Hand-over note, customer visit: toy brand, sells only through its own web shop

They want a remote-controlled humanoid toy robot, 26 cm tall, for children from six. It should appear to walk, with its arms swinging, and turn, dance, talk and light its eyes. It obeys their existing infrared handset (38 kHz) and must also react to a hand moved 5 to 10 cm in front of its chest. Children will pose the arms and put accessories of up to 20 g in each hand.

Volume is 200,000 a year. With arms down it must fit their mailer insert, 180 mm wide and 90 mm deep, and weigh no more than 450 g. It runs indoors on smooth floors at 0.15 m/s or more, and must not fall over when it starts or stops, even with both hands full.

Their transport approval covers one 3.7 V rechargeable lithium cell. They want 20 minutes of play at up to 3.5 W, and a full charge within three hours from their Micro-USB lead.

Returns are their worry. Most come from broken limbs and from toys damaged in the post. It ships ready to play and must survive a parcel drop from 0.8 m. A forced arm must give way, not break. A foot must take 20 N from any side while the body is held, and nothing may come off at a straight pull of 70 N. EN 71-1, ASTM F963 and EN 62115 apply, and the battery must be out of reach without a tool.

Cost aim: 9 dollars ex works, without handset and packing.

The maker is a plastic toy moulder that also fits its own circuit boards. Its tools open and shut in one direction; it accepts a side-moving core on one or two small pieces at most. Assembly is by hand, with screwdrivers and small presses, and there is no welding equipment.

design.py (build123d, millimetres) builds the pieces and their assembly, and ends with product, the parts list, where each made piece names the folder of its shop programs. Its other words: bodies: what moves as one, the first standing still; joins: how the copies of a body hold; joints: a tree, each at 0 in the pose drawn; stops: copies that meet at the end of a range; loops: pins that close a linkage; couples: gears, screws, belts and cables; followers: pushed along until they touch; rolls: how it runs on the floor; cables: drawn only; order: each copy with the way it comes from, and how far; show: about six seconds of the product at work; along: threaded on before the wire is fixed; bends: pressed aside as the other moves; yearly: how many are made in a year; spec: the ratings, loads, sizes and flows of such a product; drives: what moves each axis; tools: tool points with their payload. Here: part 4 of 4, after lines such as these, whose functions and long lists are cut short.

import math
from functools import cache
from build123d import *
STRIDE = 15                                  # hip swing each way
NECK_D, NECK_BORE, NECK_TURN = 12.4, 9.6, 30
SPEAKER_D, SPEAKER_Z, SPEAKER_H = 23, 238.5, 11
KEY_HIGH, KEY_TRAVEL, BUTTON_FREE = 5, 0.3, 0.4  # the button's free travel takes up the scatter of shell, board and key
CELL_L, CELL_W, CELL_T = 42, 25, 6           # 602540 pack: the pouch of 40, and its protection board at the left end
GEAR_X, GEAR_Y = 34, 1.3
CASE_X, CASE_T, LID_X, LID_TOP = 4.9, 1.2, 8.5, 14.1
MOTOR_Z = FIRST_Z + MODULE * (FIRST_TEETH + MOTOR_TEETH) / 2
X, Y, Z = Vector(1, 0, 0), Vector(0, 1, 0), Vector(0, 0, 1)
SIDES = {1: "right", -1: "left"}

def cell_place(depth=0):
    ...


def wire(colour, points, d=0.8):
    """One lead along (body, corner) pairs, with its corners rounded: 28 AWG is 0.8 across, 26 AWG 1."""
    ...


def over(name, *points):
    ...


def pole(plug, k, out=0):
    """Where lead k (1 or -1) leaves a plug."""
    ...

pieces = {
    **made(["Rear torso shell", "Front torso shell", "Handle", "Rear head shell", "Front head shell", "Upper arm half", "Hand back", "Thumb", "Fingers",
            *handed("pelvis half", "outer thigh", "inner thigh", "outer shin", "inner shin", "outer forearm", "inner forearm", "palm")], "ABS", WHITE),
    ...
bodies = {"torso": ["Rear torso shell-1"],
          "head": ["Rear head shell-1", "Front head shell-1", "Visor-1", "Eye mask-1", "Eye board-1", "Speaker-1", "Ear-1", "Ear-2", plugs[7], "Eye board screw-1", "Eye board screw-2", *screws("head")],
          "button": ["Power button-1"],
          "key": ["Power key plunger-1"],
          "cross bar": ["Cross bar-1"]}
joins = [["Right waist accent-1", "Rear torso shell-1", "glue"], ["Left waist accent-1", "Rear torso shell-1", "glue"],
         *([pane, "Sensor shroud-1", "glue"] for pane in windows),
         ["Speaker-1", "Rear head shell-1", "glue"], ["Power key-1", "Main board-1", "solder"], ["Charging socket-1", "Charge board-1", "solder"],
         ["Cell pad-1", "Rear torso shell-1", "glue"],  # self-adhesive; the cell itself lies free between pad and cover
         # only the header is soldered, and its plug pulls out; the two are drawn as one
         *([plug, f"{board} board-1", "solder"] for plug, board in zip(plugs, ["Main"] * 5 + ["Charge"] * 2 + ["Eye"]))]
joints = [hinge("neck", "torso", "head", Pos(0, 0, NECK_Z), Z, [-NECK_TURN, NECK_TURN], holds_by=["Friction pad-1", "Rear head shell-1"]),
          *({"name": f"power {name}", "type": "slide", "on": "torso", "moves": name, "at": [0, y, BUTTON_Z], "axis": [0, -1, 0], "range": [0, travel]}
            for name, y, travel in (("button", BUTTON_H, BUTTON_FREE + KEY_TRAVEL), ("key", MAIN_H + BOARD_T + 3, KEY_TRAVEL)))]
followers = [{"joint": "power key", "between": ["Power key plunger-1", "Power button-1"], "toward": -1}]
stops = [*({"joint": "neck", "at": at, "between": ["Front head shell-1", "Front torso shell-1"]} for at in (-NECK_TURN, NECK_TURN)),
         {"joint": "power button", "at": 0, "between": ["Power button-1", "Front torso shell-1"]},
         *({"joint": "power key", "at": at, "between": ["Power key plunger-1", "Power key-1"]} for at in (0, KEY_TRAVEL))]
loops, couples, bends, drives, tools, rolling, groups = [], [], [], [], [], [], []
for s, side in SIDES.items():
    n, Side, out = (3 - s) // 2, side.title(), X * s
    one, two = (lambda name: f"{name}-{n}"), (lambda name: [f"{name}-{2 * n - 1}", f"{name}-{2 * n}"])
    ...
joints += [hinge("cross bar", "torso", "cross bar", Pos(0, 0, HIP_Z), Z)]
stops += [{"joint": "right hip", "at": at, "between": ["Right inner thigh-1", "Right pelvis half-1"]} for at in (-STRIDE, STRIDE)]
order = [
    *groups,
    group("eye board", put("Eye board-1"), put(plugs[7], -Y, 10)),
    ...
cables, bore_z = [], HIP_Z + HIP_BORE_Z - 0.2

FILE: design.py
for k, colour in ((-1, "red"), (1, "black")):
    apart = 0.45 * k
    for s, side in SIDES.items():
        motor_plug, tag = (1 - s) // 2, Vector(s * (GEAR_X + CASE_X - 23), GEAR_Y + 4 * k, MOTOR_Z + 9)
        pair = lambda *points: [(s * (x - apart), y + apart, z) for x, y, z in points]
        cables += [wire(colour, [*over("torso", pole(motor_plug, -k * s), pole(motor_plug, -k * s, 3.6), *pair((3.2, 5.9, 165), (3.2, 5.9, 157.5), (5.8, 6, 151), (5.8, 6, bore_z), (5.8, 0, bore_z))),
                                 *over(f"{side} thigh", *pair((25.6, 0, bore_z), (26, -1, 115), (27.5, 4, 98), (28.4, 4, 81))),
                                 *over(f"{side} shin", *pair((26, -5, 73)), tag + Z * 7, tag)])]
    speaker_x, eye_pole, cell_pole = 3.6 + k, pole(7, k), (cell_place(CELL_T / 2) * Pos(-CELL_L / 2, 7.2 + 0.6 * k, 0)).position
    loop = [Vector(p) + Vector(1, 1, 1) * apart for p in ((-11.5, 2.8, 186), (-11.5, 3.6, 193.8), (12, 4.4, 192), (12, -3.2, 194))]
    cables += [wire(colour, [*over("torso", pole(2, k), pole(2, k, 8.2 - apart), (3.2, 1.2 + apart, 211)),
                             *over("head", (3.2, 1.2 + apart, 224), (speaker_x, 1.2 + apart, 230), (speaker_x, 2.2 - SPEAKER_H, 230))]),
               wire(colour, [*over("torso", pole(3, k), pole(3, k, 8.2 - apart), (-3.2, 1.2 + apart, 211)),
                             *over("head", (-3.2, 1.2 + apart, 219), (-5 + apart, 1.2 + apart, 222), (eye_pole.X, -4.2, 223.6), pole(7, k, 5.6), eye_pole)]),
               wire(colour, over("torso", pole(4, k), pole(4, k, 4.4 - apart), *loop, pole(5, k, 4.4 - apart), pole(5, k)), 1),
               wire(colour, over("torso", pole(6, k), pole(6, k, 3.8), (k - 11.5, -7, 199.6), (-15, -11.6, 199 + 0.6 * k), (-25 + 0.5 * k, -11.8, 193.5), cell_pole - X * (4.2 - 0.5 * k), cell_pole), 1)]

product = {
    "name": "Gesture-sensing toy robot, 26 cm",
    "yearly": 200000,
    "pieces": pieces, "bodies": bodies, "joins": joins, "joints": joints, "stops": stops, "loops": loops, "couples": couples, "followers": followers, "bends": bends,
    "drives": drives, "tools": tools, "cables": cables, "order": order,
    "rolls": {"along": [0, 1, 0], "wheels": rolling},
    "show": [{"move": {"power button": BUTTON_FREE + KEY_TRAVEL}, "seconds": 0.3},
             {"move": {"power button": 0}, "light": True, "seconds": 0.3},
             {"move": {"right hip": STRIDE, "roll": 12, "neck": 15}, "seconds": 0.6},
             {"move": {"right hip": -STRIDE, "roll": 36, "neck": -15}, "seconds": 0.8},
             {"move": {"right hip": STRIDE, "roll": 60, "neck": 15}, "seconds": 0.8},
             {"move": {"right hip": 0, "roll": 72, "neck": 0}, "seconds": 0.5},
             {"move": {"right shoulder": 108, "right elbow": 25, "right wrist": 60, "right fingers": 35, "left shoulder": 36, "left arm lift": 45, "left elbow": 40, "left wrist": -40, "left fingers": 35}, "seconds": 1.2},
             {"move": {"roll": 0, "right arm lift": 35, "left arm lift": 0, "neck": -NECK_TURN}, "seconds": 1.5}],
    "spec": {"size": [160, 80, 260], "grams": 380,
             "volts": 3.7, "watts": 3.5, "run_hours": 0.33},
}
